We need a pallet shuttle for deep storage racks: a low, battery-powered carrier that runs along the lane under the pallets, picks one up, takes it to the other end and sets it down. The buyer is a rental firm. Units go from site to site, get set into lanes by hurried forklift drivers and come back dusty and knocked about. Wheels and other wear parts must be replaceable without cutting or rewelding anything, and one person must be able to swap the batteries without tools. Plan on 400 a year.

The rack is fixed. Its two rails leave 922 mm clear between them, and the machine has to measure 1,022 mm over whatever guides it along their upright webs. Pallets are 1,200 mm wide and 1,000 mm deep, weigh up to 1,500 kg, and sit with their undersides 119 mm above the running surface. I want at least 8 mm of air when it drives under them and at least 10 mm of lift off the rack. Nothing may hang more than 110 mm below the running surface. Keep it under 1,250 mm long with its bumpers, and under 280 kg. The forks that move it stand 350 mm apart inside and 800 mm outside.

It should do 0.6 m/s loaded and 1 m/s empty, raise a pallet within 2 seconds, and move 20 pallets an hour over 20 m for an eight-hour shift. Their chargers are 24 V. It has to notice a person ahead in either direction, and stop within half a metre of braking when loaded. Pallets drip, so plan for that as well as dust. We're a sheet-metal and machining shop: we have no machine that bores anything a metre across, and the volume doesn't justify hardened tools for large pieces.

## Design

**What the lane leaves us**

A pallet's underside is 119 mm above the running surface. I put the lowered lift surface at 110 mm, which leaves 9 mm of air. With the keel 98 mm below the running surface, the whole machine is 208 mm high.

The design mass is 1,500 kg of pallet and 250 kg for the shuttle, which weighs about 30 kg less, so each wheel carries 1,750 × 9.81 / 4 = 4.3 kN. The body is 890 mm wide, 16 mm clear of each rail. Beams reach out over the rails, and four crowned rollers on them set the 1,022 mm guide width.

**Lift the whole body, not a deck**

A deck raised on jacks would be a second frame, and height is short. A 100 mm wheel leaves 10 mm below the lift surface: a 6 mm strip and 4 mm of air. Pushing the wheels down instead lets one frame carry everything.

Hydraulic cylinders could push them, but they must hold pressure for as long as the pallet is up. I use eccentrics. Each wheel runs 11 mm off the axis of a rotating carrier, so half a turn gives 22 mm: 9 mm free and 13 mm with the pallet. Both ends are dead centres, where the load gives no torque.

**Four corners, one motor**

At mid-stroke the carriers need 17.2 kN × 0.011 m = 189 N m in all. Four separate gearmotors would need electronic timing, and one that lagged would tilt the pallet. One gearmotor drives a 35 mm cross shaft by a 10B chain, and four 08B chains run from the shaft to the carriers. With half the torque in its long side, the shaft twists about 0.3°, or 0.05 mm of height at the wheels.

The total ratio is 80 × 24/14 × 19/18 = 145. The motor's 0.73 N m then gives 90 N m rated at 85% efficiency, and 269 N m for a few seconds. Mid-stroke is therefore an overload by design, acceptable because 20 pallets an hour need only about a minute of lifting and lowering.

The gearbox delivers 104 N m, so the drive chain pulls 104 / 0.0357 = 2.9 kN. A double-row bearing in the motor plate takes that pull off the gearbox's shaft. An acetal puck on each slack run takes up wear.

**An overhung wheel in a folded wall**

The wheel's middle lies 30.5 mm outside its outer bearing, and the bearings are 69 mm apart. The inner one takes 4.3 × 30.5 / 69 = 1.9 kN and the outer one 6.2 kN, so a ball bearing sits inboard and a spherical roller bearing outboard. Both fit inside the carrier, which is case-hardened 16MnCr5 because needle rollers run directly on it. A turned housing holds the needles and pilots in the side wall.

The hub is C45, with a hard TPU tread moulded on to a grooved and knurled rim. A keyless locking assembly clamps it to its axle.

**Driving an axle that moves**

The driven wheels swing with their carriers, so a motor fixed to the body would need a drive that follows them. I hang the gearmotor on the axle through a milled aluminium gear case, and an acetal link ties the case to the body. At 47 N m and a 120 mm lever the link takes about 0.4 kN.

A single straight axle would need both side walls bored in line, which we can't do. Three lengths with two universal joints accept the welded walls as they come.

The ratio is 25 × 27/29 = 23.3. That gives 16 N m rated and 47 N m peak at 93% efficiency. I estimate rolling at 13 N m loaded, so starting leaves (47 − 13) / 0.05 / 1,750 = 0.4 m/s². At 3,100 rpm the shuttle runs at 0.7 m/s, and at 4,880 rpm empty at 1.1 m/s.

**Body, beams and skins**

A machined or cast frame over a metre long suits neither our shop nor 400 a year. The tub is laser-cut, folded and welded: 5 mm S355 side pans, a 5 mm keel, 3 mm end walls and 4 mm bulkheads. The pans form the side walls and the roofs of two 295 mm fork channels.

The 5 mm S355 beams rest on the side walls and are screwed down. Their blended ends, with the buffer bosses, are investment castings welded on. The lift surfaces are separate grit-coated strips, so a worn one unscrews.

Cover and lid are 3 mm ABS, vacuum-formed on one-sided tools. The cover's gutters drain through four tubes in the floor.

**Power, eyes and leads**

Two 12 V, 50 Ah batteries in series give 24 V. With gel batteries of 21.5 kg a pack would weigh 24 kg, too much for one person at arm's length. Lithium iron phosphate ones weigh about 7 kg, which makes 9.5 kg a pack. A pack maker builds them into low cases, each with its own protection circuit. Each lifts out in a steel crate by two straps. Both motors, their inverters, the scanners, bearings, chains and buffers are bought.

A safety laser scanner looks out of a slot at each end. The stop button and the lid switch take away both drives; a scanner stops travel only. Sensors looking upward find the pallet.

Power and signal leads run mainly through the side bays, behind sheet guards that keep them off the chains. The travel motor moves with the lift, so its leads hang in a loop from below.

**Assembly and getting back in**

The tub is welded and coated first. The end fittings, electric decks and cross shaft follow. Wheel housings are built on the bench, set into the side walls from inside and screwed fast from outside. The travel drive drops between the rear carriers, and its outer axle stubs are pushed in from outside. Beams, batteries and cover close it.

Pucks can be set with a hex key through slots in the guards, once the lid is open and the batteries are out. A wheel change is slower: the beam's skirt hides the wheel's top, so the cover and one beam come off first.

**Check against the brief**

- Payload 1,500 kg: not shown yet, because of the side wall and the treads (see below); then to be tested in a loaded endurance run.
- Guide width 1,022 mm and rail gap 922 mm: met.
- Air under pallets, 8 mm: 9 mm nominal. Folding and welding may use up 1 mm at most, so the height is to be checked on the first bodies.
- Lift off the rack, 10 mm: met, about 12.5 mm after the treads squash by 0.5 mm.
- Depth below the running surface, 110 mm: met, 98 mm lowered and 76 mm raised.
- Length 1,250 mm: met, about 1,101 mm over the rear buffers and the bumper bars in front.
- Mass 280 kg: met, about 220 kg.
- Forks: met; the channels span 300 mm inside to 890 mm outside.
- Speeds, 0.6 m/s loaded and 1 m/s empty: met by calculation, 0.7 and 1.1 m/s.
- Lift within 2 s: 1.45 s at 3,000 rpm, before ramps; to be tested.
- Shift: about 3 Wh a cycle at 60% efficiency × 160 cycles, plus some 280 Wh for controls, is under 800 of 1,200 Wh; to be tested. A cycle of 20 / 0.7 + 20 / 1.1 + 3 = 50 s, before ramps, fits into 180 s.
- 24 V charging: open until the buyer says whether his chargers keep to 10 A and can skip equalising. The batteries take the 28.8 V at which a charger for lead batteries ends, but its equalising stage has to be off, and they refuse charge below 0 °C.
- Seeing people both ways: a scanner at each end; fields to be tested.
- Stopping in 0.5 m: estimated at 0.4 m; to be tested.
- Battery swap: missed on the floor, and not shown yet for one person at hip height. No tools are needed, as lid and plugs are worked by hand, and a pack weighs 7 + 2.5 = 9.5 kg. The open lid bars the rear end, so the rear pack is lifted from the side with its middle 0.5 m in. At arm's length common lifting guides allow a woman 10 kg and a man 15 kg at hip height, but only 3 and 5 kg near the floor. So the truck first lowers the shuttle on to four stacked pallets, with their 1,000 mm across it. The fork channels are only 18 mm deep, so forks about 40 mm thick can't be drawn out there: they stay under the shuttle and rest on the pallets, with the truck parked and switched off. That puts the keel 4 × 144 + 40 − 18 = 598 mm up, about 0.6 m; the manual and a sticker inside the lid must say so, and the sticker isn't in the model yet. Lifting the pack over the beam then takes the hands to about 1.04 m, above many women's elbows, where the guides allow only 7 kg. So the stack's height or the pack's mass must change, and the buyer has yet to be asked whether a swap may need a truck.
- Wear parts: met; none is welded in. A worn tread is changed with its hub, which takes time.
- Knocks: buffers and bumper bars guard the ends; a hard set-down on the wheels has still to be worked out.
- Drips: gutters and drains, to be tested. Dust: missed in part, because the tub is open at the scanner slots. Before release the hood behind each slot must close round behind the scanner and seal against the tub, the scanner's body and its leads, but not on its window; the batteries give off no gas in use, so they don't need the air from the slots. How such a hood goes in has to be worked out, because each scanner comes down 25 mm behind its place and slides out into it. The model still has hoods that are open behind the scanners.

Two places must be settled before the endurance run. The side wall bends to about 150 MPa, but I estimate a peak of 335 MPa at the reliefs beside its outer ledges, close to S355's yield. It returns with every pallet, so the reliefs need more than their 2 mm radius, and a fatigue sum with an off-centre pallet. The treads also carry more than catalogue wheels of this size are usually rated for; their moulder must confirm the load, or they must be wider.

design.py (build123d, millimetres) builds the pieces and their assembly, and ends with product, the parts list, where each made piece names the folder of its shop programs. Its other words: bodies: what moves as one, the first standing still; joins: how the copies of a body hold; joints: a tree, each at 0 in the pose drawn; stops: copies that meet at the end of a range; loops: pins that close a linkage; couples: gears, screws, belts and cables; rolls: how it runs on the floor; cables: drawn only; order: each copy with the way it comes from, and how far; show: about six seconds of the product at work; along: threaded on before the wire is fixed; bends: pressed aside as the other moves; carries: the load of its use; yearly: how many are made in a year; spec: the ratings, loads, sizes and flows of such a product; drives: what moves each axis; tools: tool points with their payload. Part 1 of 5:

FILE: design.py
"""Each wheel runs 11 mm off the axis of a carrier. Half a turn of the four carriers pushes the wheels down by
22 mm, so that the whole body rises under the pallet. x is across the lane, +y the front, z = 0 the keel."""

import collections
import functools
import math

from build123d import *


# ---- Tub
TUB_X, KEEL_X = 445, 150  # half widths
CHANNEL_Z, RIM_Z = 18, 186  # fork channel faces, top of the end walls
END_Y, KNEE_Z, END_LEAN = 536, 104, 10  # the end walls lean in below the knee
PAN_T, WALL_T, BULKHEAD_T, TRAY_T = 5, 3, 4, 2  # sheet, each bent at an inside radius of one thickness
INSIDE_X, FLOOR_Z = TUB_X - PAN_T, CHANNEL_Z + PAN_T
KEEL_LEG_Z, RIM_Y, BULKHEAD_Y = 40, 497, 240
LEDGES, LEDGE_X = [(121, 181), (424, 474)], 466  # tabs of the side walls that take the beam screws
TRAY_X, TRAY_Y, TRAY_TOP, TRAY_END_TOP = 143, 107, 110, 78  # half sizes of a battery tray, and the tops of its sides and its inner end
PACK_Y, TRAY_FLARE, FLARE_ANGLE = 135, 11, 30
CHAIN_WINDOW = (299, 376, 46, 175)  # x and z of the chains' way through a bulkhead
GUARD_SCREWS = [(-215, 71), (215, 71)]  # in the side walls
GUARD_X, GUARD_TOP, GUARD_EDGE, GUARD_T, GUARD_TAB = 297.5, 175, 385, 1.5, (284, 100)  # a chain guard's wall, shelf, and screw in a bulkhead
KEY_SLOT_W, KEY_SLOT_Z = 8, (57, 163)  # in a chain guard, for the tensioners' key and for oil
DRAIN_Y, DRAIN_D, DRAIN_WALL, DRAIN_HOLE, KEEL_DRAINS = 268, 16, 1.5, 8, [(-100, 0), (100, 0)]
WAY_X, GROMMET_Z, GROMMET_D = 240, 128, 56  # the cables' way along each side
SADDLE_W, SADDLE_H, SADDLE_SCREWS = 28, 20, [(-24, 0), (24, 0)]
CORNER_SCREW_Y, CORNER_SCREW_Z = 480, (87, 125)
CORNER_UNIT_Z = sum(CORNER_SCREW_Z) / 2
SOUND_PORT, SOUND_PORT_D = (-14, 8), 10  # behind the skirt, measured from between the corner screws
SHAFT_HOLE_D = 36
RAIL_SENSOR_X, RAIL_SENSOR_Y, RAIL_SENSOR_Z = 484, 50, 171

# ---- Beams
BEAM_T, BEAM_TOP, BEAM_Y = 5, 202, 480
BEAM_UNDER, FLANGE_TOP = BEAM_TOP - BEAM_T, RIM_Z + BEAM_T
FLANGE_X, FLANK_FOOT_X, FLANK_TOP_X, SKIRT_X = 304, 356, 372, 507
SKIRT_Z, SKIRT_TURN, SKIRT_END_X = 137, 30, 448
CAP_SLOPE_Y, CAP_FACE_Y, CAP_FLANGE_Y, CAP_TAB_X, CAP_TAB_Y = 484, 501, 524, 352, 528
ARCH_HALF, ARCH_SPRING_Z, ARCH_TOP_Z = 65, 143, 164
WHEEL_GAP_X, WHEEL_GAP_HALF = 464, 44
WINDOW_HALF, WINDOW_TOP = 27, 166
OVAL = (26, 17)
STRIP_W, STRIP_L, STRIP_T, STRIP_X = 85, 960, 6, 459.5
STRIP_SCREWS = [*((427, y) for y in (-460, -233, 233, 460)), *((486, y) for y in (-460, 0, 460))]
BEAM_SCREWS = [(456, y) for y in (-453, -151, 151, 453)]
CAP_SCREW = (332, 517)
BUFFER_X, BUFFER_Z, BUFFER_D, BUFFER_L, BOSS_L = 477, 156, 50, 49, 12
ROLLER_X, ROLLER_Y, ROLLER_Z, ROLLER_D, ROLLER_W = 486, 448, 153.5, 50, 20
SHELF_Z, SHELF_T = 138, 4  # the sill of a roller's window
SCRAPER_T, SCRAPER_Z, SCRAPER_SCREWS = 3, 116, (-1, 10)  # the screws lie so far outboard of the wheel's middle

# ---- Wheels, carriers and housings
AXLE_Y, AXLE_Z, AXLE_D = 350, 148, 25
WHEEL_D, WHEEL_W, WHEEL_X, HUB_D = 100, 30, 483, 84
TREAD_CHAMFER, RIM_GROOVE, RIM_GROOVES = 0.5, (4, 1.5), (3, 23)  # a groove's width and depth, and where each begins on the rim
AXLE_END = WHEEL_X + WHEEL_W / 2
LOCK_D, LOCK_W, LOCK_PCD, LOCK_SCREWS = 50, 20, 37.5, 8  # keyless locking assembly 25 x 50
LOCK_X = AXLE_END - 6 - LOCK_W
THROW = 11  # half of the stroke
CARRIER_Z = AXLE_Z - THROW
CARRIER_X, CARRIER_L, CARRIER_D, COLLAR_D, COLLAR_W, LIP_W = 376, 90, 80, 85, 7, 2  # the collar ends flush with the side wall
SNOUT_D = 62  # only this stands out over the rail, round the wheel's axis
WHEEL_BEARING, MAIN_BEARING = (25, 52, 15), (25, 52, 23)  # inboard 6205-2RS with 1.9 kN; outboard sealed spherical rollers with 6.2 kN
NEEDLE, THRUST_T = (80, 95, 25), 1.5  # NK 80/25
END_PLAY, HOUSING_LIP = 0.2, 3
HOUSING_X = CARRIER_X + END_PLAY
HOUSING_L = TUB_X - HOUSING_X
NEEDLE_GAP = round(HOUSING_L - HOUSING_LIP - 2 * NEEDLE[2] - THRUST_T - END_PLAY - COLLAR_W, 1)
HOUSING_D, NOSE_D, HOUSING_FLANGE_D, HOUSING_FLANGE_W, HOUSING_FLAT = 108, 102, 130, 12, 59
HOUSING_PCD, HOUSING_ANGLES, CLOCK_ANGLE, CLOCK_L, CLOCK_IN = 118, (-35, 0, 35, 145, 180, 215), 17.5, 12, 8  # six screws, and a dowel that clocks them
BEARING_GAP, SPACER_D = CARRIER_L - LIP_W - WHEEL_BEARING[2] - MAIN_BEARING[2], 31
RETAINER_D, RETAINER_T, SPROCKET_HUB_D, SPROCKET_BORE = 92, 4, 64, 34
SPROCKET_PCD, SPROCKET_ANGLES, DOWEL_PCD, DOWEL_ANGLES = 49, (228, 270, 312), 52, (204, 336)
STUB_HEAD_D, STUB_HEAD_L = 32, 51  # the head is the lift switches' target

# ---- Lift drive
Chain = collections.namedtuple("Chain", "pitch roller inside outside high tooth")
SIDE_CHAIN, DRIVE_CHAIN = Chain(12.7, 8.5, 7.8, 16, 11.8, 7.2), Chain(15.875, 10.16, 9.65, 19.6, 14.7, 9.1)  # ISO 606 08B-1 and 10B-1
TOOTH_W = SIDE_CHAIN.tooth
SEAT_ANGLE, FLANK_FACTOR, SIDE_RELIEF = 130, 0.16, 0.13  # ISO 606: the middle of the tooth gap's limits, and the teeth's side relief in pitches
CARRIER_TEETH, SHAFT_TEETH, BULL_TEETH, MOTOR_TEETH = 19, 18, 24, 14
# The teeth lead the eccentric at the rear and lag it at the front, so that the pulling runs hold whole links with all four carriers in step.
TOOTH_CLOCK = 4.5  # degrees
SHORT_HUB, CHAIN_SPACING = 6, 23.8
LONG_HUB = SHORT_HUB + CHAIN_SPACING
OUTER_CHAIN_X = CARRIER_X - RETAINER_T - SHORT_HUB - TOOTH_W / 2
INNER_CHAIN_X = OUTER_CHAIN_X - CHAIN_SPACING
DRIVE_CHAIN_X, BULL_L = -312, 52
SHAFT_Z, SHAFT_D, SHAFT_END = 102, 35, 425
KEY, BULL_KEY, SMALL_KEY = (10, 8, 28, 5), (10, 8, 50, 5), (8, 7, 22, 4)  # DIN 6885 A: wide, high, long, and deep in the shaft
BULL_X = DRIVE_CHAIN_X - DRIVE_CHAIN.tooth / 2
KEYS_X, BULL_KEY_X = [INNER_CHAIN_X + CHAIN_SPACING / 2, -INNER_CHAIN_X - CHAIN_SPACING / 2], BULL_X + BULL_L / 2
SHAFT_BEARING = (35, 72, 23)  # 2207-2RS; it aligns itself to the welded walls and to the shaft's bow
BLOCK_SIDE, BLOCK_T, BLOCK_LIP_D, BLOCK_THREAD = 86, 42, 62, (6, 13)
BLOCK_SEAT = SHAFT_BEARING[2] + 0.5  # the float takes up the welded tub's width
BLOCK_SCREWS = [(y, z) for y in (-28, 28) for z in (-27, 27)]
CRADLE_X, CRADLE_T, CRADLE_PLAY = 422, 5, 0.3
SHAFT_GUARD_D, SHAFT_GUARD_WALL, SHAFT_GUARD_X = 40, 1.9, (BULL_X + BULL_L + 0.4, INNER_CHAIN_X - TOOTH_W / 2 - 0.4)
SLEEVE_X, SLEEVE_D, SLEEVE_WALL = OUTER_CHAIN_X + TOOTH_W / 2, 40, 2
SLEEVE_L = INSIDE_X - BLOCK_T - SLEEVE_X
# Each puck rides on its chain's slack run, and stands here where a new chain is tight. Moved to z = 110, it takes up 2 % of wear.
REAR_PUCK, FRONT_PUCK, DRIVE_PUCK = (-95, 154), (95, 68.5), (150, 151)  # y and z
TENSIONER_T, TENSIONER_FOOT, TENSIONER_HEAD, TENSIONER_TOP, TENSIONER_SLOT = 5, 56, 28, 171, (8, 55, 165)  # the slot's width and its ends
SLOT_NUT, SLOT_TONGUE = (13, 6), (7.7, 4)  # DIN 508 for a slot of 8: widths and heights
PUCK_D, PUCK_RIDGE, PUCK_HUB_D, PUCK_L, PUCK_PLAY, SPINDLE_D, SPINDLE_HEAD = 30, 7, 22, 16, 0.2, 15, (20, 2)
SPINDLE_L, PLATE_TO_CHAIN = PUCK_L + 2 * PUCK_PLAY, PUCK_PLAY + PUCK_L - PUCK_RIDGE / 2
LIFT_MOTOR_Y, LIFT_MOTOR_Z, LIFT_GEARBOX = 370.5, 108, 80  # a chain of 66 links
WEB_X, WEB_T, MOTOR_PLATE, MOTOR_PLATE_T = -299, 8, (150, 112), 40
WEB_SCREWS, WEB_PLAY, WEB_WASHER = [(y, z) for y in (-60, 60) for z in (-40, 40)], 5, (8.4, 16, 1.6)  # the play is round the sprocket's hub
WEB_LEADS = (275, 165)  # the hole that holds two sensor leads above the drive chain
LIFT_FLANGE, LIFT_SHAFT_L, LIFT_COUNTERBORE = (115, 80, 100, 25), 55, (14, 9)  # gearbox: outside, pilot, bolt circle, shaft
LIFT_FLANGE_X = WEB_X + MOTOR_PLATE_T + WEB_T
SUPPORT_BEARING = (40, 80, 30.2)  # 3208-2RS, in one bore with the gearbox's pilot; it takes the chain's pull
SWITCH_X, SWITCH_Z, SWITCH_GAP, SWITCH_BRACKET_T = 300, (AXLE_Z + 12, AXLE_Z - 2 * THROW - 12), 2, 4

# ---- Travel drive
MODULE, GEAR_TEETH, PINION_TEETH, GEAR_W, BACKLASH, TRAVEL_GEARBOX = 2, 27, 29, 20, 0.1, 25
MOTOR_ANGLE = 225  # the motor hangs behind and below the axle
CENTRES = MODULE * (GEAR_TEETH + PINION_TEETH) / 2
PINION_AT = (CENTRES * math.cos(math.radians(MOTOR_ANGLE)), CENTRES * math.sin(math.radians(MOTOR_ANGLE)))
TRAVEL_FLANGE = (60, 40, 52, 14)  # gearbox: outside, pilot, bolt circle, shaft
CASE_X, CASE_HALF, CASE_FLOOR, CASE_COVER_T = 25, 12, 14, 12
CASE_BEARING, PINION_BEARING = (40, 52, 7), (25, 37, 7)  # 61808-2RS and 61805-2RS
COVER_SEAT = CASE_BEARING[2] + END_PLAY
PINION_SEAT = PINION_BEARING[2] + 0.5  # the gearbox's shaft locates the pinion, so both its bearings float
CASE_SCREWS, CASE_DOWELS = [(-40, 20), (20, -40), (-73, -73), (-74, -12)], [(-54, 6), (6, -54)]
DOWEL_SLOT_L, DOWEL_SLOT_PLAY = 7, 0.03  # in the case's cover, for the second dowel
EAR_AT, LUG_Z, LINK_T = (-120, -44), 52, 10
LINK_PIN_L = 12  # the link floats on its shoulder screws, and so takes up its plate's thickness and the welded lug's place
LINK_Y, LINK_L = -AXLE_Y + EAR_AT[0], AXLE_Z + EAR_AT[1] - LUG_Z
QUILL_FROM, QUILL_TO, GEAR_KEY_X = -22, 50, 36
PINION_SHOULDER, PINION_END = -21, CASE_HALF + PINION_BEARING[2]
# The driven axle is in three lengths with two universal joints, so that the welded side walls needn't be bored in line
JOINT_X, JOINT_D, JOINT_L, JOINT_DEEP, JOINT_SCREWS, SQUARE = 213, 50, 108, 27, (12, 95), 17
AXLE_HALF, STUB_X = JOINT_X + JOINT_DEEP - 1, JOINT_X + JOINT_L - JOINT_DEEP
STUB_HALF = (AXLE_END - STUB_X) / 2
AXLE_KEYS_X = [JOINT_X + JOINT_SCREWS[0], -JOINT_X - JOINT_SCREWS[0], CASE_X + GEAR_KEY_X]
CLIP, CLIP_GROOVE, AXLE_SLEEVE_L = (19, 37.6, 1.75), 1.85, 49  # DIN 6799: groove, outside, thickness
CLIP_X = CARRIER_X - AXLE_SLEEVE_L

# ---- Cover and lid
SKIN_T, FOAM_T, GASKET_T = 3, 1.5, 1  # the foam is squeezed by a third, down to the washers that lie in it
COVER_Z, BAND_Z, RECESS_Z, REBATE_Z = RIM_Z + GASKET_T + SKIN_T, FLANGE_TOP + GASKET_T + SKIN_T, 176, 173
COVER_X, COVER_Y, BAND_X, COVER_CORNER = 355, 524, 296, (316, 504)
PATCH = [(0, COVER_Y), (-105, 476), (-193, 476), (-215, COVER_Y)]  # the cover's notch round the top sensors
RECESS_HALF = [(62, -284, 45), (108, -328, 45), (281, -328, 22), (281, 328, 18), (95, 328, 40)]  # its floor, on the right
RECESS_TIP = (0, 372, 25)
REBATE_HALF = [(120, -255, 7), (144, -306, 8), (240, -306, 15), (240, 306, 15), (144, 306, 8), (120, 255, 7)]
BEAD_Y, BEAD_X, BEAD_TAPER, BEAD_R, BEAD_DEEP = -458, 165, 42, 24, 7
HATCH = (-180, 154, -BULKHEAD_Y, BULKHEAD_Y)  # over the batteries only
END_SCREWS = [(x, y) for y in (-512, 512) for x in (-252, 0, 252)] + [(-148, 466)]
BAND_SCREW_X, BAND_SCREW_Y, LEFT_SCREW_X = 343, (465, 160), 312
ANTENNA_AT = (12, 448)
LID_Z = REBATE_Z + GASKET_T + SKIN_T
LID_HALF = [(118, -251, 6), (134, -283, 5), (236, -283, 12), (236, 302, 14), (146, 302, 6), (122, 251, 6)]
RIB_PATH, RIB_W, RIB_H = [(112, -234), (214, 268)], 20, 9
CROSS_RIBS_Y, CROSS_RIB_H = (-56, 170), 7.5
PAD_X, PADS_Y, PAD_H = 49, (-181, 45), 5
BUMP_X, BUMP_Y, BUMP_H, BUMP_RAMP = (190, 230), (-277, -223), 17, 120
HINGE_PAD_X, HINGE_PAD_H = 143, 14
GRIP_AT, GRIP_H = (206, 262), 10
HINGE_X, HINGE_Y, HINGE_Z, HINGE_L, HINGE_PITCH, LID_OPENS = 169, -288, 184, 40, 25, 110
HINGE_SCREW_Y = -265
STIFFENER_X, STIFFENER_SCREWS_Y, STIFFENER_T = 214, (-83, 37, 157), 5
GUTTER_W, GUTTER_Y, GUTTER_Z = 22, (-274, 292), 164  # a gutter under each stiffener drains the recess
DRAIN_L = GUTTER_Z - SKIN_T - 0.5 - CHANNEL_Z
CATCH_Y, CATCH_D, CATCH_H = 251, 16, LID_Z - SKIN_T - STIFFENER_T - GUTTER_Z
LID_SWITCH, LID_SWITCH_Y, LID_SWITCH_SCREWS = (30, 52, 14), 68, [(0, -21), (0, 21)]
ACTUATOR, ACTUATOR_SCREWS = (14, 30, 3), [(0, -10), (0, 10)]  # 5 mm over the switch, which is assured to 10

# ---- End plates; u runs to the right as seen from outside
PLATE_T, SEAM_Z, SEAM_U = 4, 121.5, 178
BAND_SCREWS = [(side * u, z) for side in (-1, 1) for u, z in ((418, 154), (230, 127), (125, 154))]
PANEL_SCREWS = [(side * 140, z) for side in (-1, 1) for z in (113, 32)]
FRONT_PANEL_SCREWS = [*PANEL_SCREWS, (0, 113)]
SLOT = (168, 428, 37, 80)
REAR_LAMPS, FRONT_LAMPS = [(-282, 141), (282, 141)], [(-282, 141), (282, 141), (-192, 141)]
REAR_WINDOW, SERVICE_WINDOW, CONTACT_WINDOW = (-22, 22, SEAM_Z, 168), (146, 204, 134, 155), (45, 85, 6, 23)
CHARGE_SOCKET, REAR_LEDS = (106, 150), [(42, 157), (42, 139)]
RANGE_SCREWS, SERVICE_SCREWS, CONTACT_SCREWS = [(-33, 145), (33, 128), (33, 166)], [(139, 140), (211, 140)], [(50, 31), (80, 31)]
STOP_BUTTON, START_BUTTON, STATUS_LAMP, LOAD_BUTTONS = (-383, 143), (-347, 143), (-97, 81), [(-125, 44), (-70, 44)]
DISPLAY_WINDOW, DISPLAY_BAR, DISPLAY_POSTS, DISPLAY_GAP = (-48, 48, 146, 168), 8, [(-88, 154), (88, 154)], 12
POCKET, POCKET_DEEP, POCKET_T = (-10, 70, 29, 83), 18, 3
POCKET_SCREWS = [(u, z) for u in (POCKET[0] - 14, POCKET[1] + 14) for z in (40, 72)]
BAR_U, BAR_Z, BAR_L, BAR_W, BAR_H, BAR_R, BAR_STEP_L, BAR_PITCH = 251.5, 89, 223, 20, 17, 8, 32, 140

# ---- Sensors
EYE = (32, 14, 17)
SHEET_T, HOLDER_END = 2, 6
TOP_PLATE_AT, TOP_WINDOW, TOP_EYES, TOP_SCREW_X = (-150, 499), (66, 39), [(3, -10), (-3, 10)], 39
SIDE_EYE_X, SIDE_SCREW_X, SIDE_HOLDER_X, SIDE_HOLDER_W = -329, -338, -331, 24
SIDE_EYES_Y, HOLDER_STEPS = {"Front": (293, 328), "Middle": (-92, -6)}, (26, 36)  # the screws stand so far beyond a holder's sensors
SCANNER_X, SCANNER_TOP, SCANNER_SCREWS, BRACKET_T = 350, 140, (-20, 20), 6
SCANNER_SIDE, SCANNER_H = 80, 114
SHADES_X, SHADE_Y, SHADE_L, SHADE_T = (178, 432), -493, 40, 3
EARTH_AT, EARTH_WASHER = (278, -497), (5.3, 16, 1.2)
HOOD_X, HOOD_Y, HOOD_Z, HOOD_T, HOOD_FOOT = (165, 433), -470.5, 82, 1.5, 20  # its ends, and the inside of its back and its roof
HOOD_NOTCH, HOOD_LEAD, HOOD_SCREWS = 77, (280, 7), [(255, -460), (411, -460)]  # round the scanner, and x and height of the earth lead's gap

# ---- Electrics
DECK_X, DECK_W, DECK_L, DECK_T, DECK_Z = 226, 140, 464, 4, CHANNEL_Z + 10
DECK_TOP = DECK_Z + DECK_T
DECK_SCREWS = [(x, y) for x in (-60, 60) for y in (-223, 0, 223)]
INVERTER_Y, INVERTER_SCREWS = 152, [(x, y) for x in (-45, 45) for y in (-56, 56)]
CONTACTOR_Y, FUSE_Y, AUXILIARY_Y, RELAY_Y, FOOT_SCREWS = -66, 38, 70, 56, [(-40, 0), (40, 0)]
DIODES_AT, MINUS_AT, MINUS_SCREWS = (85, -440), (110, -395), [(-18, 0), (18, 0)]  # on the keel
BOARD_T, BOARD_RADIUS, BOARD_POST = 1.6, 3, 8
CONTROLLER, CONTROLLER_Y = (124, 180), -122
FUSE_BOARD, FUSE_BOARD_Y = (124, 100), 160
DISPLAY_BOARD, HIDDEN_POSTS = (190, 56), [(-36, 133), (36, 133)]
BATTERY, BATTERY_STEP = (270, 198, 151), (70, 42)
CRATE_X, CRATE_Y, CRATE_H = 139, 103, 147  # the lift-out battery carrier
STRAP_Y, STRAP_W, STRAP_T, STRAP_BAR = 76, 25, 1.5, 14
SOCKET_Z, PLUG_SCREWS, POLE_Y = 139, [(-2, 0), (17, 0)], 9  # SB50: the screws lie in line, between the poles
CRATE_NOTCH, TRIM_T, TRIM_LEG = (30, 55, 122), 1.5, 5  # y and floor of the leads' way out, and the rubber on its edge
POSTS, POST_D, POST_H, POST_FUSE_H, POST_THREAD = [(-88, 45), (-88, -45)], 18, 10, 17, 10  # a battery's plus and minus post
BOOT_D, BOOT_ROOM, BOOT_TOP, BOOT_SPOUT = 25, 7, 2, (6.2, 10, 20)  # the spout's bore, outside and reach
CRATE_Z = PAN_T + TRAY_T

TAP_DRILL = {3: 2.5, 4: 3.3, 5: 4.2, 6: 5, 8: 6.8, 10: 8.5}
PITCH = {3: 0.5, 4: 0.7, 5: 0.8, 6: 1, 8: 1.25, 10: 1.5}
CLEARANCE = {3: 3.4, 4: 4.5, 5: 5.5, 6: 6.6, 8: 9}
CLINCH = {3: (4.2, 6.3, 1.5), 4: (5.4, 7.9, 2), 5: (6.4, 8.7, 2)}  # self-clinching nuts: hole, body and height
LEAD_IN, PRESS = 0.5, 0.02  # the chamfer of a seat, and a press fit's interference
SINK = 2.24  # ISO 10642: the head's diameter over the thread's


# ======================================================================== sketches and features

def outline(*corners):
    """A closed sketch through corners (u, v), or (u, v, radius) where it is rounded."""
    runs = []
    for before, corner, after in zip(corners[-1:] + corners[:-1], corners, corners[1:] + corners[:1]):
        here = Vector(*corner[:2])
        back, on = (Vector(*before[:2]) - here).normalized(), (Vector(*after[:2]) - here).normalized()
        radius, half = corner[2] if len(corner) > 2 else 0, math.radians(back.get_angle(on)) / 2
        reach = radius / math.tan(half)
        runs.append((here + back * reach, here + (back + on).normalized() * radius * (1 / math.sin(half) - 1) if radius else None, here + on * reach))
    edges = []
    for (start, middle, end), following in zip(runs, runs[1:] + runs[:1]):
        if middle is not None:
            edges.append(Edge.make_three_point_arc(start, middle, end))
        if (following[0] - end).length > 1e-6:
            edges.append(Edge.make_line(end, following[0]))
    return filled(edges)


def filled(edges):
    """The sketch inside a closed run of edges, facing +z."""
    face = Face(Wire(edges))
    return Sketch([face if face.normal_at().Z > 0 else -face])


def window(u0, u1, v0, v1, radius=0):
    return outline((u0, v0, radius), (u1, v0, radius), (u1, v1, radius), (u0, v1, radius))


def centred(width, height, radius=0, at=(0, 0)):
    return window(at[0] - width / 2, at[0] + width / 2, at[1] - height / 2, at[1] + height / 2, radius)


def disc(d, at=(0, 0)):
    return filled([Edge.make_circle(d / 2, Plane(origin=at))])


def hexagon(across):
    return outline(*(polar(across / math.cos(math.pi / 6) / 2, angle) for angle in range(0, 360, 60)))


def polar(radius, angle, at=(0, 0)):
    return at[0] + radius * math.cos(math.radians(angle)), at[1] + radius * math.sin(math.radians(angle))


def mirrored(half):
    """The corners of a right half, followed by those of the left."""
    return [*half, *((-corner[0], *corner[1:]) for corner in half[::-1])]


def shifted(points, distances, closed=True):
    """A polyline whose legs are moved to their left, each by its own distance."""
    spots = [Vector(*point[:2]) for point in points]
    ways = [(b - a).normalized() for a, b in zip(spots, spots[1:] + spots[:1])]
    legs = [(Vector(-way.Y, way.X), distance) for way, distance in zip(ways if closed else ways[:-1], distances)]
    moved = []
    for k, spot in enumerate(spots):
        (n, a), (m, b) = (legs[k - 1], legs[k]) if closed else (legs[max(k - 1, 0)], legs[min(k, len(legs) - 1)])
        turn = n.cross(m).Z
        step = n * a if abs(turn) < 1e-9 else Vector(a * m.Y - b * n.Y, b * n.X - a * m.X) / turn
        moved.append((spot.X + step.X, spot.Y + step.Y))
    return moved


def turns_left(before, corner, after):
    return (corner[0] - before[0]) * (after[1] - corner[1]) > (corner[1] - before[1]) * (after[0] - corner[0])


def folded(points, t):
    """The section of a sheet that lies to the left of a polyline, bent at an inside radius of one thickness."""
    other = shifted(points, [t] * len(points), closed=False)
    lefts = [turns_left(*three) for three in zip(points, points[1:], points[2:])]
    near = [points[0], *((*point, 2 * t if left else t) for point, left in zip(points[1:], lefts)), points[-1]]
    far = [other[0], *((*point, t if left else 2 * t) for point, left in zip(other[1:], lefts)), other[-1]]
    return outline(*near, *far[::-1])


def half_section(*corners):
    """The sketch of a turned piece about z, through corners (diameter, z), or (diameter, z, chamfer)."""
    spots, points = [Vector(corner[0] / 2, corner[1]) for corner in corners], []
    for before, here, after, corner in zip(spots[-1:] + spots[:-1], spots, spots[1:] + spots[:1], corners):
        points += [here + (other - here).normalized() * corner[2] for other in (before, after)] if len(corner) > 2 else [here]
    return Plane.XZ * outline(*((point.X, point.Y) for point in points))


def pad(sketch, start, end, plane=Plane.XY, mode=Mode.ADD):
    """Extrudes a sketch from start to end along the plane's normal."""
    extrude(plane.offset(start) * sketch, end - start, dir=plane.z_dir, mode=mode)


def cut(sketch, start, end, plane=Plane.XY):
    pad(sketch, start, end, plane, Mode.SUBTRACT)


def facing(at, way):
    """The place whose z axis points along way, and whose y axis points up where it can."""
    across = Vector(0, 0, 1).cross(Vector(way)) if abs(way[2]) < 1 else Vector(1, 0, 0)
    return Plane(at, x_dir=across, z_dir=way).location


def on_top(z, points):
    return [Pos(x, y, z) for x, y in points]


def from_below(z, points):
    return [facing((x, y, z), (0, 0, -1)) for x, y in points]


def on_side(x, points, way=1):
    return [facing((x, y, z), (way, 0, 0)) for y, z in points]


def holes(places, d, depth):
    """Plain holes; one at a thread's major diameter is tapped."""
    with Locations(*places):
        Cylinder(d / 2, depth, align=(Align.CENTER, Align.CENTER, Align.MAX), mode=Mode.SUBTRACT)


def sunk_holes(places, size, depth):
    """Clearance holes with a countersink for ISO 10642 screws."""
    holes(places, CLEARANCE[size], depth)
    with Locations(*places):
        Cone(0, SINK * size / 2, SINK * size / 2, align=(Align.CENTER, Align.CENTER, Align.MAX), mode=Mode.SUBTRACT)


def blind_threads(places, size, depth):
    """Threads whose core is drilled three pitches deeper."""
    holes(places, size, depth)
    holes(places, TAP_DRILL[size], depth + 3 * PITCH[size])


def seat(place, d, depth):
    """A bore with a lead-in."""
    revolve(place * half_section((0, 0), (d + 2 * LEAD_IN, 0), (d, -LEAD_IN), (d, -depth), (0, -depth)), Axis(place), mode=Mode.SUBTRACT)


def shafting(d, half_length):
    """Ground bar along z, h6 as sold."""
    return half_section((0, -half_length), (d, -half_length, LEAD_IN), (d, half_length, LEAD_IN), (0, half_length))


def ring(bore, outside, width, chamfer=0.3):
    with BuildPart() as part:
        revolve(half_section((bore, 0, chamfer), (outside, 0, chamfer), (outside, width, chamfer), (bore, width, chamfer)), Axis.Z)
    return part.part


# The end walls are drawn facing -y; the front one is turned half round.
LEAN = math.radians(END_LEAN)
UPRIGHT = Plane.XZ.offset(END_Y)
LEANING = Plane((0, -END_Y, KNEE_Z), x_dir=(1, 0, 0), z_dir=(0, -math.cos(LEAN), -math.sin(LEAN)))
HALF_TURN = Rot(0, 0, 180)
SIDES = [Location(), HALF_TURN]  # right and left; rear and front


def down_slope(z):
    """How far up the leaning face a height lies, from the knee."""
    return (z - KNEE_Z) / math.cos(LEAN)


def wall_y(z, inward=0):
    """|y| of the leaning face at a height, or of a face parallel to it."""
    return END_Y - (KNEE_Z - z) * math.tan(LEAN) - inward / math.cos(LEAN)


def on_end(points, proud=0):
    """Places on an end wall's outer face, or so far proud of it."""
    return [UPRIGHT.location * Pos(u, z, proud) if z > KNEE_Z else LEANING.location * Pos(u, down_slope(z), proud) for u, z in points]


def cut_opening(box, radius, margin=0):
    """An opening (u0, u1, z0, z1) through an end wall and its plates."""
    u0, u1, z0, z1 = box
    plane, v0, v1 = (UPRIGHT, z0, z1) if z0 > KNEE_Z else (LEANING, down_slope(z0), down_slope(z1))
    cut(window(u0 - margin, u1 + margin, v0 - margin, v1 + margin, radius), -WALL_T - 0.2, PLATE_T + 1, plane)


def middle(box):
    return (box[0] + box[1]) / 2, (box[2] + box[3]) / 2


# ======================================================================== tub

HOUSING_SCREWS = [polar(HOUSING_PCD / 2, angle) for angle in HOUSING_ANGLES]
CLOCK_AT = polar(HOUSING_PCD / 2, CLOCK_ANGLE)
WALL_SCREWS = {
    "housing": [(axle + y, CARRIER_Z + z) for axle in (-AXLE_Y, AXLE_Y) for y, z in HOUSING_SCREWS],
    "block": [(y, SHAFT_Z + z) for y, z in BLOCK_SCREWS],
    "corner": [(y, z) for y in (-CORNER_SCREW_Y, CORNER_SCREW_Y) for z in CORNER_SCREW_Z],
}
FLOOR_SCREWS = [(WAY_X + x, y) for y in (-AXLE_Y, AXLE_Y) for x, _ in SADDLE_SCREWS]
DRAINS = [(STIFFENER_X, -DRAIN_Y), (STIFFENER_X, DRAIN_Y)]
DIODE_SCREWS = [(at[0] + x, at[1]) for at, screws in ((DIODES_AT, FOOT_SCREWS), (MINUS_AT, MINUS_SCREWS)) for x, _ in screws]  # of the diodes and of their minus post
CAP_NUTS = [(side * CAP_SCREW[0], -CAP_SCREW[1]) for side in (-1, 1)]
RIM_NUTS = [CAP_NUTS + [(end * x, end * y) for x, y in END_SCREWS if end * y < 0] for end in (1, -1)]  # self-clinching, under the rear and the front rim
SHADE_FOOT = 24
SHADE_SCREWS = [(x + way * (SHADE_FOOT - 9), SHADE_Y) for x, way in zip(SHADES_X, (1, -1))]


def make_side_pan():
    """A side wall and the floor over a fork channel, in one sheet."""
    bend_top, under_rim = CHANNEL_Z + 2 * PAN_T, RIM_Z - WALL_T
    edge = [(wall_y(CHANNEL_Z + 0.5, WALL_T), 0), (wall_y(CHANNEL_Z + 0.5, WALL_T), bend_top + 1), (wall_y(bend_top + 4, WALL_T), bend_top + 4),
            (END_Y - WALL_T, KNEE_Z + 0.3), (END_Y - WALL_T, under_rim, WALL_T), (RIM_Y, under_rim), (RIM_Y, RIM_Z), (LEDGES[1][1] + PAN_T, RIM_Z), (LEDGES[1][1] + PAN_T, BEAM_UNDER)]
    relief_z = BEAM_UNDER - 2.6 * PAN_T
    with BuildPart() as pan:
        pad(folded([(KEEL_X, CHANNEL_Z), (TUB_X, CHANNEL_Z), (TUB_X, BEAM_UNDER)], PAN_T), -END_Y, END_Y, Plane.XZ)
        pad(outline(*mirrored(edge)), 0, TUB_X, Plane.YZ, Mode.INTERSECT)
        for near, far in [(side * a, side * b)[::side] for a, b in LEDGES for side in (-1, 1)]:
            cut(outline((near - PAN_T, BEAM_TOP), (near - PAN_T, relief_z, 2), (near, relief_z, 2), (near, BEAM_UNDER - 2.2 * PAN_T), (far, BEAM_UNDER - 2.2 * PAN_T),
                        (far, relief_z, 2), (far + PAN_T, relief_z, 2), (far + PAN_T, BEAM_TOP)), INSIDE_X, TUB_X, Plane.YZ)
            pad(folded([(TUB_X, BEAM_UNDER - 2.2 * PAN_T), (TUB_X, BEAM_UNDER - PAN_T), (LEDGE_X, BEAM_UNDER - PAN_T)], PAN_T), -far, -near, Plane.XZ)
        holes(on_side(TUB_X, [(-AXLE_Y, CARRIER_Z), (AXLE_Y, CARRIER_Z)]), NOSE_D + 0.3, PAN_T)
        holes(on_side(TUB_X, [(0, SHAFT_Z)]), SHAFT_HOLE_D, PAN_T)
        holes(on_side(TUB_X, [(-RAIL_SENSOR_Y, RAIL_SENSOR_Z)]), 12.4, PAN_T)
        holes(on_side(TUB_X, [(CORNER_SCREW_Y + SOUND_PORT[0], CORNER_UNIT_Z + SOUND_PORT[1])]), SOUND_PORT_D + 0.5, PAN_T)
        sunk_holes(on_side(TUB_X, [point for points in WALL_SCREWS.values() for point in points]), 6, PAN_T)
        sunk_holes(on_side(TUB_X, GUARD_SCREWS), 5, PAN_T)
        holes(on_side(TUB_X, [(axle + CLOCK_AT[0], CARRIER_Z + CLOCK_AT[1]) for axle in (-AXLE_Y, AXLE_Y)]), DOWEL_D + 0.3, PAN_T)
        holes(on_top(FLOOR_Z, DRAINS), DRAIN_D + 0.3, PAN_T)
        holes(on_top(BEAM_UNDER, BEAM_SCREWS), 6, PAN_T)
        holes(on_top(FLOOR_Z, [(DECK_X + x, y) for x, y in DECK_SCREWS]), 7.1, PAN_T)  # self-clinching standoffs
        holes(on_top(FLOOR_Z, [*FLOOR_SCREWS, *SHADE_SCREWS, *HOOD_SCREWS, EARTH_AT]), 5, PAN_T)
    return pan.part


def make_keel():
    end = wall_y(0.5, WALL_T)
    with BuildPart() as keel:
        pad(folded([(-KEEL_X, KEEL_LEG_Z), (-KEEL_X, 0), (KEEL_X, 0), (KEEL_X, KEEL_LEG_Z)], PAN_T), -END_Y, END_Y, Plane.XZ)
        edge = [(end, 0), (end, 2 * PAN_T + 1), (wall_y(2 * PAN_T + 4, WALL_T), 2 * PAN_T + 4), (wall_y(KEEL_LEG_Z, WALL_T), KEEL_LEG_Z)]
        pad(outline(*mirrored(edge)), -KEEL_X, KEEL_X, Plane.YZ, Mode.INTERSECT)
        holes(on_top(PAN_T, KEEL_DRAINS), DRAIN_HOLE, PAN_T)
        holes(on_top(PAN_T, DIODE_SCREWS), 4, PAN_T)
    return keel.part


def end_wall(tongue, rim_nuts, panel_screws):
    """What both end walls share: the rim, the fork channels, the scanner's slot and the holes of the self-clinching nuts."""
    inner = -END_Y + 90
    with BuildPart() as wall:
        pad(folded([(inner, RIM_Z), (-END_Y, RIM_Z), (-END_Y, KNEE_Z), (-wall_y(0), 0)], WALL_T), -TUB_X, TUB_X, Plane.YZ)
        cut(outline((-TUB_X, -RIM_Y), *tongue, (TUB_X, -RIM_Y), (TUB_X, inner), (-TUB_X, inner)), RIM_Z - WALL_T, RIM_Z)
        low, channel, high = down_slope(0), down_slope(CHANNEL_Z), down_slope(CHANNEL_Z) + 3 * PAN_T
        for side in (-1, 1):
            waste = [(KEEL_X - 15, low - 5), (KEEL_X - 15, low), (KEEL_X, low, 2 * PAN_T), (KEEL_X, channel), (TUB_X, channel, 2 * PAN_T), (TUB_X, high), (TUB_X + 5, high), (TUB_X + 5, low - 5)]
            cut(outline(*((side * corner[0], *corner[1:]) for corner in waste)), -WALL_T - 1, 1, LEANING)
        cut_opening(SLOT, 3)
        holes(on_end(BAND_SCREWS) + on_top(RIM_Z, rim_nuts), CLINCH[5][0], WALL_T)
        holes(on_end(panel_screws), CLINCH[4][0], WALL_T)
    return wall.part


def make_rear_wall():
    with BuildPart() as wall:
        add(end_wall([], RIM_NUTS[0], PANEL_SCREWS))
        holes(on_end(REAR_LAMPS), 14.3, WALL_T)
        holes(on_end([CHARGE_SOCKET]), 22.3, WALL_T)
        holes(on_end(REAR_LEDS), 6.6, WALL_T)
        cut_opening(REAR_WINDOW, 2, 3)
        cut_opening(SERVICE_WINDOW, 1.5)
        cut_opening(CONTACT_WINDOW, 1.5)
        sunk_holes(on_end(RANGE_SCREWS + SERVICE_SCREWS + CONTACT_SCREWS), 3, WALL_T)
    return wall.part


def make_front_wall():
    tongue = [(6, -RIM_Y), (98, -455, 10), (211, -455, 10), (232, -RIM_Y)]  # under the cover's notch
    patch = (-TOP_PLATE_AT[0], -TOP_PLATE_AT[1])
    with BuildPart() as wall:
        add(end_wall(tongue, RIM_NUTS[1], FRONT_PANEL_SCREWS))
        holes(on_end(FRONT_LAMPS), 14.3, WALL_T)
        holes(on_end([STOP_BUTTON, START_BUTTON, STATUS_LAMP, *LOAD_BUTTONS]), 22.3, WALL_T)
        holes(on_end(DISPLAY_POSTS), CLEARANCE[3], WALL_T)
        holes(on_end(BAR_SCREWS), CLEARANCE[5], WALL_T)
        cut_opening(DISPLAY_WINDOW, 2, 3)
        cut_opening(POCKET, 4)
        sunk_holes(on_end(POCKET_SCREWS + HIDDEN_POSTS), 3, WALL_T)
        cut(centred(*TOP_WINDOW, 5, patch), RIM_Z - WALL_T, RIM_Z)
        holes(on_top(RIM_Z, [(patch[0] + x, patch[1]) for x in (-TOP_SCREW_X, TOP_SCREW_X)]), CLEARANCE[3], WALL_T)
    return wall.part


BAR_SCREWS = [(side * BAR_U + step * BAR_PITCH / 2, BAR_Z) for side in (-1, 1) for step in (-1, 1)]


def make_bulkhead():
    """Ties the side walls together, and carries the cover and the beams' flanges."""
    leg, under_cover, under_gutter = KEEL_X - PAN_T, REBATE_Z - SKIN_T, GUTTER_Z - SKIN_T
    notch = [(STIFFENER_X + way * (GUTTER_W / 2 + out), z, radius) for way, out, z, radius in ((1, 12, under_cover, 0), (1, 4, under_gutter, 3), (-1, 4, under_gutter, 3), (-1, 12, under_cover, 0))]
    half = [(leg - 0.5, PAN_T, 6), (leg - 0.5, KEEL_LEG_Z + 0.5), (KEEL_X + 0.5, KEEL_LEG_Z + 0.5), (KEEL_X + 0.5, FLOOR_Z), (INSIDE_X, FLOOR_Z, 8),
            (INSIDE_X, RIM_Z), (FLANGE_X - 2, RIM_Z, 2), (FLANGE_X - 2, under_cover + 10), (CHAIN_WINDOW[0] - 14, under_cover), *notch]
    x0, x1, z0, z1 = CHAIN_WINDOW
    with BuildPart() as bulkhead:
        pad(outline(*mirrored(half)), 0, BULKHEAD_T)
        for side in (-1, 1):
            cut(outline((side * x0, z0, 8), (side * x1, z0, 8), (side * x1, z1, 8), (side * (x0 + 20), z1, 8), (side * x0, z1 - 15, 8)), 0, BULKHEAD_T)
            cut(disc(GROMMET_D, (side * WAY_X, GROMMET_Z)), 0, BULKHEAD_T)
            holes(on_top(BULKHEAD_T, [(side * GUARD_TAB[0], GUARD_TAB[1])]), 5, BULKHEAD_T)
    return bulkhead.part


def flared(half, top):
    """A tray's wall from the floor up, with its lead-in."""
    return [(half, 0), (half, top - PAN_T - TRAY_FLARE / math.tan(math.radians(FLARE_ANGLE))), (half + TRAY_FLARE, top - PAN_T)]


def make_battery_tray():
    """Its flares catch a pack that comes down 13 mm aside; a bulkhead is its fourth wall."""
    side, end, far, relief = flared(TRAY_X, TRAY_TOP), flared(TRAY_Y, TRAY_END_TOP), BULKHEAD_Y - PACK_Y, 3 * TRAY_T
    with BuildPart() as tray:
        pad(folded([*((-x, z) for x, z in side[::-1]), *side], TRAY_T), -far, TRAY_Y - relief, Plane.XZ)
        pad(folded([*((-y, z) for y, z in end[::-1]), (far, 0)], TRAY_T), relief - TRAY_X, TRAY_X - relief, Plane.YZ)
    return tray.part


def make_drain_tube():
    """From under a gutter's hole down through the floor."""
    return make_tube(DRAIN_D - 2 * DRAIN_WALL, DRAIN_D, DRAIN_L)

def make_chain_guard():
    """Parts a side bay from the chains; the sensors' leads lie on its shelf. It drops over the lift shaft.
    A key reaches each puck's screw through a slot; the third slot serves the drive chain, on the left."""
    half, arm, (tab_x, tab_z) = BULKHEAD_Y - 3 * GUARD_T, GUARD_SCREWS[1][0] - 15, GUARD_TAB
    with BuildPart() as guard:
        pad(folded([(INSIDE_X, GUARD_SCREWS[0][1] - 12), (INSIDE_X, GUARD_TOP), (GUARD_X, GUARD_TOP), (GUARD_X, DECK_Z)], GUARD_T), -half, half, Plane.XZ)
        cut(window(GUARD_EDGE, TUB_X + 10, -arm, arm, 6), 0, GUARD_TOP)
        pad(folded([(tab_x - 9, -BULKHEAD_Y), (GUARD_X + GUARD_T, -BULKHEAD_Y), (GUARD_X + GUARD_T, BULKHEAD_Y), (tab_x - 9, BULKHEAD_Y)], GUARD_T), tab_z - 15, tab_z + 15)
        cut(window(-BULL_HUB_D / 2 - 4, BULL_HUB_D / 2 + 4, -SHAFT_Z, SHAFT_Z + BULL_HUB_D / 2 + 4, BULL_HUB_D / 2), GUARD_X, GUARD_X + GUARD_T, Plane.YZ)
        for y in (REAR_PUCK[0], FRONT_PUCK[0], -DRIVE_PUCK[0]):
            cut(window(y - KEY_SLOT_W / 2, y + KEY_SLOT_W / 2, *KEY_SLOT_Z, KEY_SLOT_W / 2), GUARD_X, GUARD_X + GUARD_T, Plane.YZ)
        holes(on_side(INSIDE_X, GUARD_SCREWS), CLINCH[5][0], GUARD_T)
        holes([facing((tab_x, end * BULKHEAD_Y, tab_z), (0, end, 0)) for end in (-1, 1)], CLEARANCE[5], GUARD_T)
    return guard.part


def make_block_cradle():
    """A bearing block drops into it, with its threads in line with the wall's holes."""
    half, floor = BLOCK_SIDE / 2 + CRADLE_PLAY, SHAFT_Z - BLOCK_SIDE / 2 - CRADLE_PLAY
    with BuildPart() as cradle:
        pad(outline(*mirrored([(half + 12, FLOOR_Z), (half + 12, floor + 26, 2), (half + 4, floor + 26), (half, floor + 16), (half, floor, 4)])), 0, CRADLE_T)
    return cradle.part


def make_motor_web():
    """The motor plate is clamped to it, and the sprocket's hub lies in its notch, which also lets a stub axle through."""
    front, end, half, top = BULKHEAD_Y + BULKHEAD_T, LIFT_MOTOR_Y + MOTOR_PLATE[0] / 2, MOTOR_HUB_D / 2 + WEB_PLAY, LIFT_MOTOR_Z + MOTOR_PLATE[1] / 2
    with BuildPart() as web:
        pad(outline((front, FLOOR_Z), (end, FLOOR_Z), (end, top, 8), (LIFT_MOTOR_Y + half, top, 3), (LIFT_MOTOR_Y + half, LIFT_MOTOR_Z - half, 25), (LIFT_MOTOR_Y - half, LIFT_MOTOR_Z - half, 25),
                    (AXLE_Y - STUB_HEAD_D / 2 - 8, top, 3), (WEB_LEADS[0] + 30, top, 8), (WEB_LEADS[0] + 15, WEB_LEADS[1] + 14, 8), (front, WEB_LEADS[1] + 14)), 0, WEB_T)
        holes(on_top(WEB_T, [(LIFT_MOTOR_Y + y, LIFT_MOTOR_Z + z) for y, z in WEB_SCREWS]), 8, WEB_T)
        holes(on_top(WEB_T, [WEB_LEADS]), 14, WEB_T)
    return web.part


def make_link_lug():
    foot = PAN_T - LUG_Z
    with BuildPart() as lug:
        pad(outline((-24, foot), (24, foot), (12, 14, 10), (-12, 14, 10)), 0, LINK_T)
        holes(on_top(LINK_T, [(0, 0)]), 8, LINK_T)
    return lug.part


# ======================================================================== beams

TURN = math.radians(SKIRT_TURN)
BEAM_LINE = [(SKIRT_END_X, SKIRT_Z - (SKIRT_X - SKIRT_END_X) * math.tan(TURN)), (SKIRT_X, SKIRT_Z), (SKIRT_X, BEAM_TOP),
             (FLANK_TOP_X, BEAM_TOP), (FLANK_FOOT_X, FLANGE_TOP), (FLANGE_X, FLANGE_TOP)]
RIGHT_COVER_SCREWS = [(BAND_SCREW_X, side * y) for y in BAND_SCREW_Y for side in (-1, 1)]
LEFT_COVER_SCREWS = [(-x, side * y) for x, y in zip((BAND_SCREW_X, LEFT_SCREW_X), BAND_SCREW_Y) for side in (-1, 1)]


def holder_span(name):
    (first, last), beyond = SIDE_EYES_Y[name], HOLDER_STEPS[-1] + HOLDER_END
    return first - beyond, last + beyond


def holder_window(name):
    start, end = holder_span(name)
    return centred(SIDE_HOLDER_W + 2, end - start + 4, 4, (SIDE_HOLDER_X, (start + end) / 2))


def beam():
    """Flange, flank, top, skirt and the skirt's return, with the wheel arches and the rollers' windows."""
    past_bend = polar(-7, SKIRT_TURN, (SKIRT_X, SKIRT_Z))
    roller_way = outline((SKIRT_X - 15, WINDOW_TOP), polar(10, SKIRT_TURN + 90, past_bend), polar(-5, SKIRT_TURN + 90, past_bend), (SKIRT_X + 5, SKIRT_Z), (SKIRT_X + 5, WINDOW_TOP))
    bend = (SKIRT_X - 2 * BEAM_T, BEAM_TOP - 2 * BEAM_T)
    wheel_gap = outline((WHEEL_GAP_X, bend[1]), bend, (SKIRT_X + 1, BEAM_TOP + 1), (WHEEL_GAP_X, BEAM_TOP + 1))  # it ends half way round the bend
    with BuildPart() as part:
        pad(folded(BEAM_LINE, BEAM_T), -BEAM_Y, BEAM_Y, Plane.XZ)
        for end in (-1, 1):
            y = end * AXLE_Y
            with BuildSketch(Plane.YZ.offset(TUB_X)):
                with BuildLine():
                    Polyline((y - ARCH_HALF, ARCH_SPRING_Z), (y - ARCH_HALF, 0), (y + ARCH_HALF, 0), (y + ARCH_HALF, ARCH_SPRING_Z))
                    ThreePointArc((y + ARCH_HALF, ARCH_SPRING_Z), (y, ARCH_TOP_Z), (y - ARCH_HALF, ARCH_SPRING_Z))
                make_face()
            extrude(amount=SKIRT_X - TUB_X + 1, dir=(1, 0, 0), mode=Mode.SUBTRACT)
            cut(wheel_gap, y - WHEEL_GAP_HALF, y + WHEEL_GAP_HALF, Plane.XZ)
            cut(roller_way, end * ROLLER_Y - WINDOW_HALF, end * ROLLER_Y + WINDOW_HALF, Plane.XZ)
            cut(centred(*OVAL, OVAL[1] / 2, (end * RAIL_SENSOR_Y, RAIL_SENSOR_Z)), SKIRT_X - BEAM_T, SKIRT_X, Plane.YZ)
        holes(on_top(BEAM_TOP, STRIP_SCREWS), 5, BEAM_T)
        holes(on_top(BEAM_TOP, BEAM_SCREWS), CLEARANCE[6], BEAM_T)
        holes(on_top(BEAM_TOP, [(ROLLER_X, -ROLLER_Y), (ROLLER_X, ROLLER_Y)]), PIN_HOLE_D, BEAM_T)
    return part.part


def make_right_beam():
    with BuildPart() as part:
        add(beam())
        holes(on_top(FLANGE_TOP, RIGHT_COVER_SCREWS), 5, BEAM_T)
    return part.part


def make_left_beam():
    """Drawn like the right one and turned half round; the side sensors hang through its flange."""
    with BuildPart() as part:
        add(beam())
        holes(on_top(FLANGE_TOP, [(-x, -y) for x, y in LEFT_COVER_SCREWS]), 5, BEAM_T)
        for name in SIDE_EYES_Y:
            cut(HALF_TURN * holder_window(name), RIM_Z, FLANGE_TOP)
    return part.part


def cap_body(inset):
    """The beam's end as a solid, so far inside its outer faces; it runs on into the beam and down into the tub."""
    radius = 2 * BEAM_T
    flank = shifted(BEAM_LINE[:5], [radius] * 4, closed=False)
    far = [(2 * flank[4][0] - flank[3][0], 2 * flank[4][1] - flank[3][1]), (2 * flank[0][0] - flank[1][0], 2 * flank[0][1] - flank[1][1])]
    end = shifted([(CAP_FACE_Y, 0), (CAP_FACE_Y, BEAM_TOP - CAP_FACE_Y + CAP_SLOPE_Y), (CAP_SLOPE_Y, BEAM_TOP), (AXLE_Y, BEAM_TOP)], [radius] * 3, closed=False)
    with BuildPart() as body:
        pad(outline(*flank[1:4], far[0], (far[0][0], far[1][1]), far[1]), -CAP_FACE_Y, -AXLE_Y, Plane.XZ)
        pad(outline(*end, (AXLE_Y, 0)), 0, SKIRT_X, Plane.YZ, Mode.INTERSECT)
        offset(amount=radius - inset)
    return body.part


def beam_cap(drilled=True):
    """The blended end of a beam, with the buffer's boss: an investment casting, welded on and ground flush."""
    with BuildPart() as cap:
        add(cap_body(0))
        pad(outline((FLANGE_X, BEAM_Y), (TUB_X, BEAM_Y), (TUB_X, CAP_FLANGE_Y, 3), (CAP_TAB_X, CAP_FLANGE_Y), (CAP_TAB_X, CAP_TAB_Y, 2), (FLANGE_X, CAP_TAB_Y, 3)), RIM_Z, FLANGE_TOP)
        add(cap_body(BEAM_T), mode=Mode.SUBTRACT)
        cut(window(0, TUB_X + 1, 0, END_Y), 0, RIM_Z)
        cut(window(0, SKIRT_X + 1, 0, BEAM_Y), 0, BEAM_TOP + 1)
        pad(disc(20, (BUFFER_X, BUFFER_Z)), -CAP_FACE_Y + BEAM_T, -CAP_FACE_Y + BOSS_L, Plane.XZ)
        if drilled:
            holes([facing((BUFFER_X, CAP_FACE_Y, BUFFER_Z), (0, 1, 0))], 10, BOSS_L)
            holes(on_top(FLANGE_TOP, [CAP_SCREW]), CLEARANCE[5], BEAM_T)
    return cap.part


def make_leading_cap(drilled=True):
    """At the front of the right beam and the rear of the left one."""
    return beam_cap(drilled)


def make_trailing_cap(drilled=True):
    with BuildPart() as cap:
        add(beam_cap(drilled))
        mirror(about=Plane.XZ, mode=Mode.REPLACE)
    return cap.part


def make_friction_strip():
    """The lift surface, coated with grit; it bridges the gaps over the wheels."""
    with BuildPart() as strip:
        pad(centred(STRIP_W, STRIP_L, 3), 0, STRIP_T)
        sunk_holes(on_top(STRIP_T, [(x - STRIP_X, y) for x, y in STRIP_SCREWS]), 5, STRIP_T)
        holes(on_top(STRIP_T, [(x - STRIP_X, y) for x, y in BEAM_SCREWS]), 15, STRIP_T)
    return strip.part


def make_buffer():
    with BuildPart() as buffer:
        with BuildSketch(Plane.XZ):
            with BuildLine():
                Polyline((0, BUFFER_L), (0, 0), (BUFFER_D / 2, 0), (BUFFER_D / 2, 3))
                flank = TangentArc((BUFFER_D / 2, 3), (8, BUFFER_L - 4), tangent=(0, 1))
                TangentArc((0, BUFFER_L), flank @ 1, tangent=(1, 0))
            make_face()
        revolve(axis=Axis.Z)
        pad(disc(10), -15, 0)
    return buffer.part


ROLLER_BEARING = (12, 32, 10)  # 6201-2RS
PIN_HOLE_D, PIN_PLAY, PIN_THREAD = 15, 0.2, (5, 12)
PIN_SHOULDER = ROLLER_Z + ROLLER_BEARING[2] / 2
ROLLER_SPACER = (ROLLER_BEARING[0] + PIN_PLAY, 16, PIN_SHOULDER - ROLLER_BEARING[2] - SHELF_Z - SHELF_T)
CIRCLIP, CIRCLIP_GROOVE = (27.4, 33.7, 1.2), 1.3  # DIN 472 for a bore of 32, as it sits


def make_guide_roller(grooved=True):
    """Crowned, so that it bears on the rail's slanted web; a circlip takes the web's upward push."""
    half, floor, edge, bore = ROLLER_W / 2, ROLLER_BEARING[2] / 2, ROLLER_D / 2 - 4, (ROLLER_BEARING[1] - PRESS) / 2
    with BuildPart() as roller:
        with BuildSketch(Plane.XZ):
            with BuildLine():
                Polyline((edge, half), (13.5, half), (13.5, floor), (bore, floor), (bore, LEAD_IN - half), (bore + LEAD_IN, -half), (edge, -half))
                ThreePointArc((edge, -half), (ROLLER_D / 2, 0), (edge, half))
            make_face()
        revolve(axis=Axis.Z)
        if grooved:
            cut(disc(CIRCLIP[1]), -floor - CIRCLIP_GROOVE, -floor)
    return roller.part


def make_circlip():
    with BuildPart() as clip:
        add(make_tube(*CIRCLIP))
        cut(centred(CIRCLIP[1], 7, at=(CIRCLIP[1] / 2, 0)), 0, CIRCLIP[2])
    return clip.part


def make_roller_pin():
    """It stands in the beam's top and in the shelf, and the friction strip shuts it in; the thread is for drawing it."""
    head, spigot, top, tip = PIN_HOLE_D - PIN_PLAY, ROLLER_BEARING[0] - 0.03, BEAM_TOP - PIN_PLAY - PIN_SHOULDER, SHELF_Z - 1 - PIN_SHOULDER
    with BuildPart() as pin:
        revolve(half_section((0, tip), (spigot, tip, 1), (spigot, 0), (head, 0), (head, top, 0.5), (0, top)), Axis.Z)
        blind_threads(on_top(top, [(0, 0)]), *PIN_THREAD)
    return pin.part


def make_roller_shelf():
    """The sill of a roller's window, welded in on three sides with a pin as its jig."""
    sill, back = SKIRT_X - 2 - ROLLER_X, -ROLLER_BEARING[0] - 2
    with BuildPart() as shelf:
        pad(outline((sill, -WINDOW_HALF), (sill, WINDOW_HALF), (back / 2, WINDOW_HALF, 4), (back, WINDOW_HALF / 2, 4), (back, -WINDOW_HALF / 2, 4), (back / 2, -WINDOW_HALF, 4)), 0, SHELF_T)
        holes(on_top(SHELF_T, [(0, 0)]), ROLLER_SPACER[0], SHELF_T)
    return shelf.part


def make_roller_spacer():
    return ring(*ROLLER_SPACER)


SCRAPER_HOLES = [(x, 0) for x in SCRAPER_SCREWS]


def under_skirt(x):
    """A point of the skirt's return, measured from a scraper's middle."""
    return x, SKIRT_Z - (SKIRT_X - WHEEL_X - x) * math.tan(TURN) - SCRAPER_Z


def make_scraper_tab():
    """Welded under the skirt's return, flush with the arch, which the swinging wheel clears by 4 mm."""
    left, right = -WHEEL_W / 2, WHEEL_W / 2 + 2
    with BuildPart() as tab:
        pad(outline((left, -7, 2), (right, -7, 2), under_skirt(right), under_skirt(left)), -SCRAPER_T, 0)
        holes(on_top(0, SCRAPER_HOLES), 4, SCRAPER_T)
    return tab.part


def make_scraper():
    """Sweeps the rail ahead of a wheel."""
    half, low = WHEEL_W / 2, AXLE_Z - WHEEL_D / 2 + 1 - SCRAPER_Z
    with BuildPart() as blade:
        pad(outline((-half, low, 1), (half + 1, low, 1), (half + 1, 7, 2), (0, 7), (-half, -2)), 0, SCRAPER_T)
        holes(on_top(SCRAPER_T, SCRAPER_HOLES), CLEARANCE[4], SCRAPER_T)
    return blade.part


# ======================================================================== wheels, carriers and housings

HUB_X = CARRIER_X + CARRIER_L - LIP_W
HUB_BOSS = WHEEL_X - WHEEL_W / 2 - HUB_X


def rim_grooves(mode):
    width, depth = RIM_GROOVE
    for start in RIM_GROOVES:
        pad(disc(HUB_D) - disc(HUB_D - 2 * depth), HUB_BOSS + start, HUB_BOSS + start + width, mode=mode)


def make_wheel_hub(grooved=True):
    """Its boss bears on the outer bearing's inner ring; the rim's knurl keys the tread round it, and two grooves across it."""
    face, floor = HUB_BOSS + WHEEL_W, LOCK_X - HUB_X
    with BuildPart() as hub:
        revolve(half_section((AXLE_D + 0.1, 0, 0.5), (SPACER_D, 0, 0.5), (SPACER_D, HUB_BOSS), (HUB_D, HUB_BOSS), (HUB_D, face), (76, face), (70, face - 3),
                             (LOCK_D, face - 3, 1), (LOCK_D, floor), (AXLE_D + 0.1, floor)), Axis.Z)
        if grooved:
            rim_grooves(Mode.SUBTRACT)
    return hub.part


def make_wheel_tread():
    """Hard polyurethane of 60 Shore D, bonded to the rim: 4.3 kN squeeze it by 6 % of its thickness, and 5.3 kN by 7 %."""
    with BuildPart() as tread:
        revolve(half_section((HUB_D, HUB_BOSS), (WHEEL_D, HUB_BOSS, TREAD_CHAMFER), (WHEEL_D, HUB_BOSS + WHEEL_W, TREAD_CHAMFER), (HUB_D, HUB_BOSS + WHEEL_W)), Axis.Z)
        rim_grooves(Mode.ADD)
    return tread.part


LOCK_HOLES = [polar(LOCK_PCD / 2, (k + 0.5) * 360 / LOCK_SCREWS) for k in range(LOCK_SCREWS)]


def make_locking_assembly():
    with BuildPart() as lock:
        add(ring(AXLE_D, LOCK_D, LOCK_W))
        holes(on_top(LOCK_W, LOCK_HOLES), 6, LOCK_W)
    return lock.part
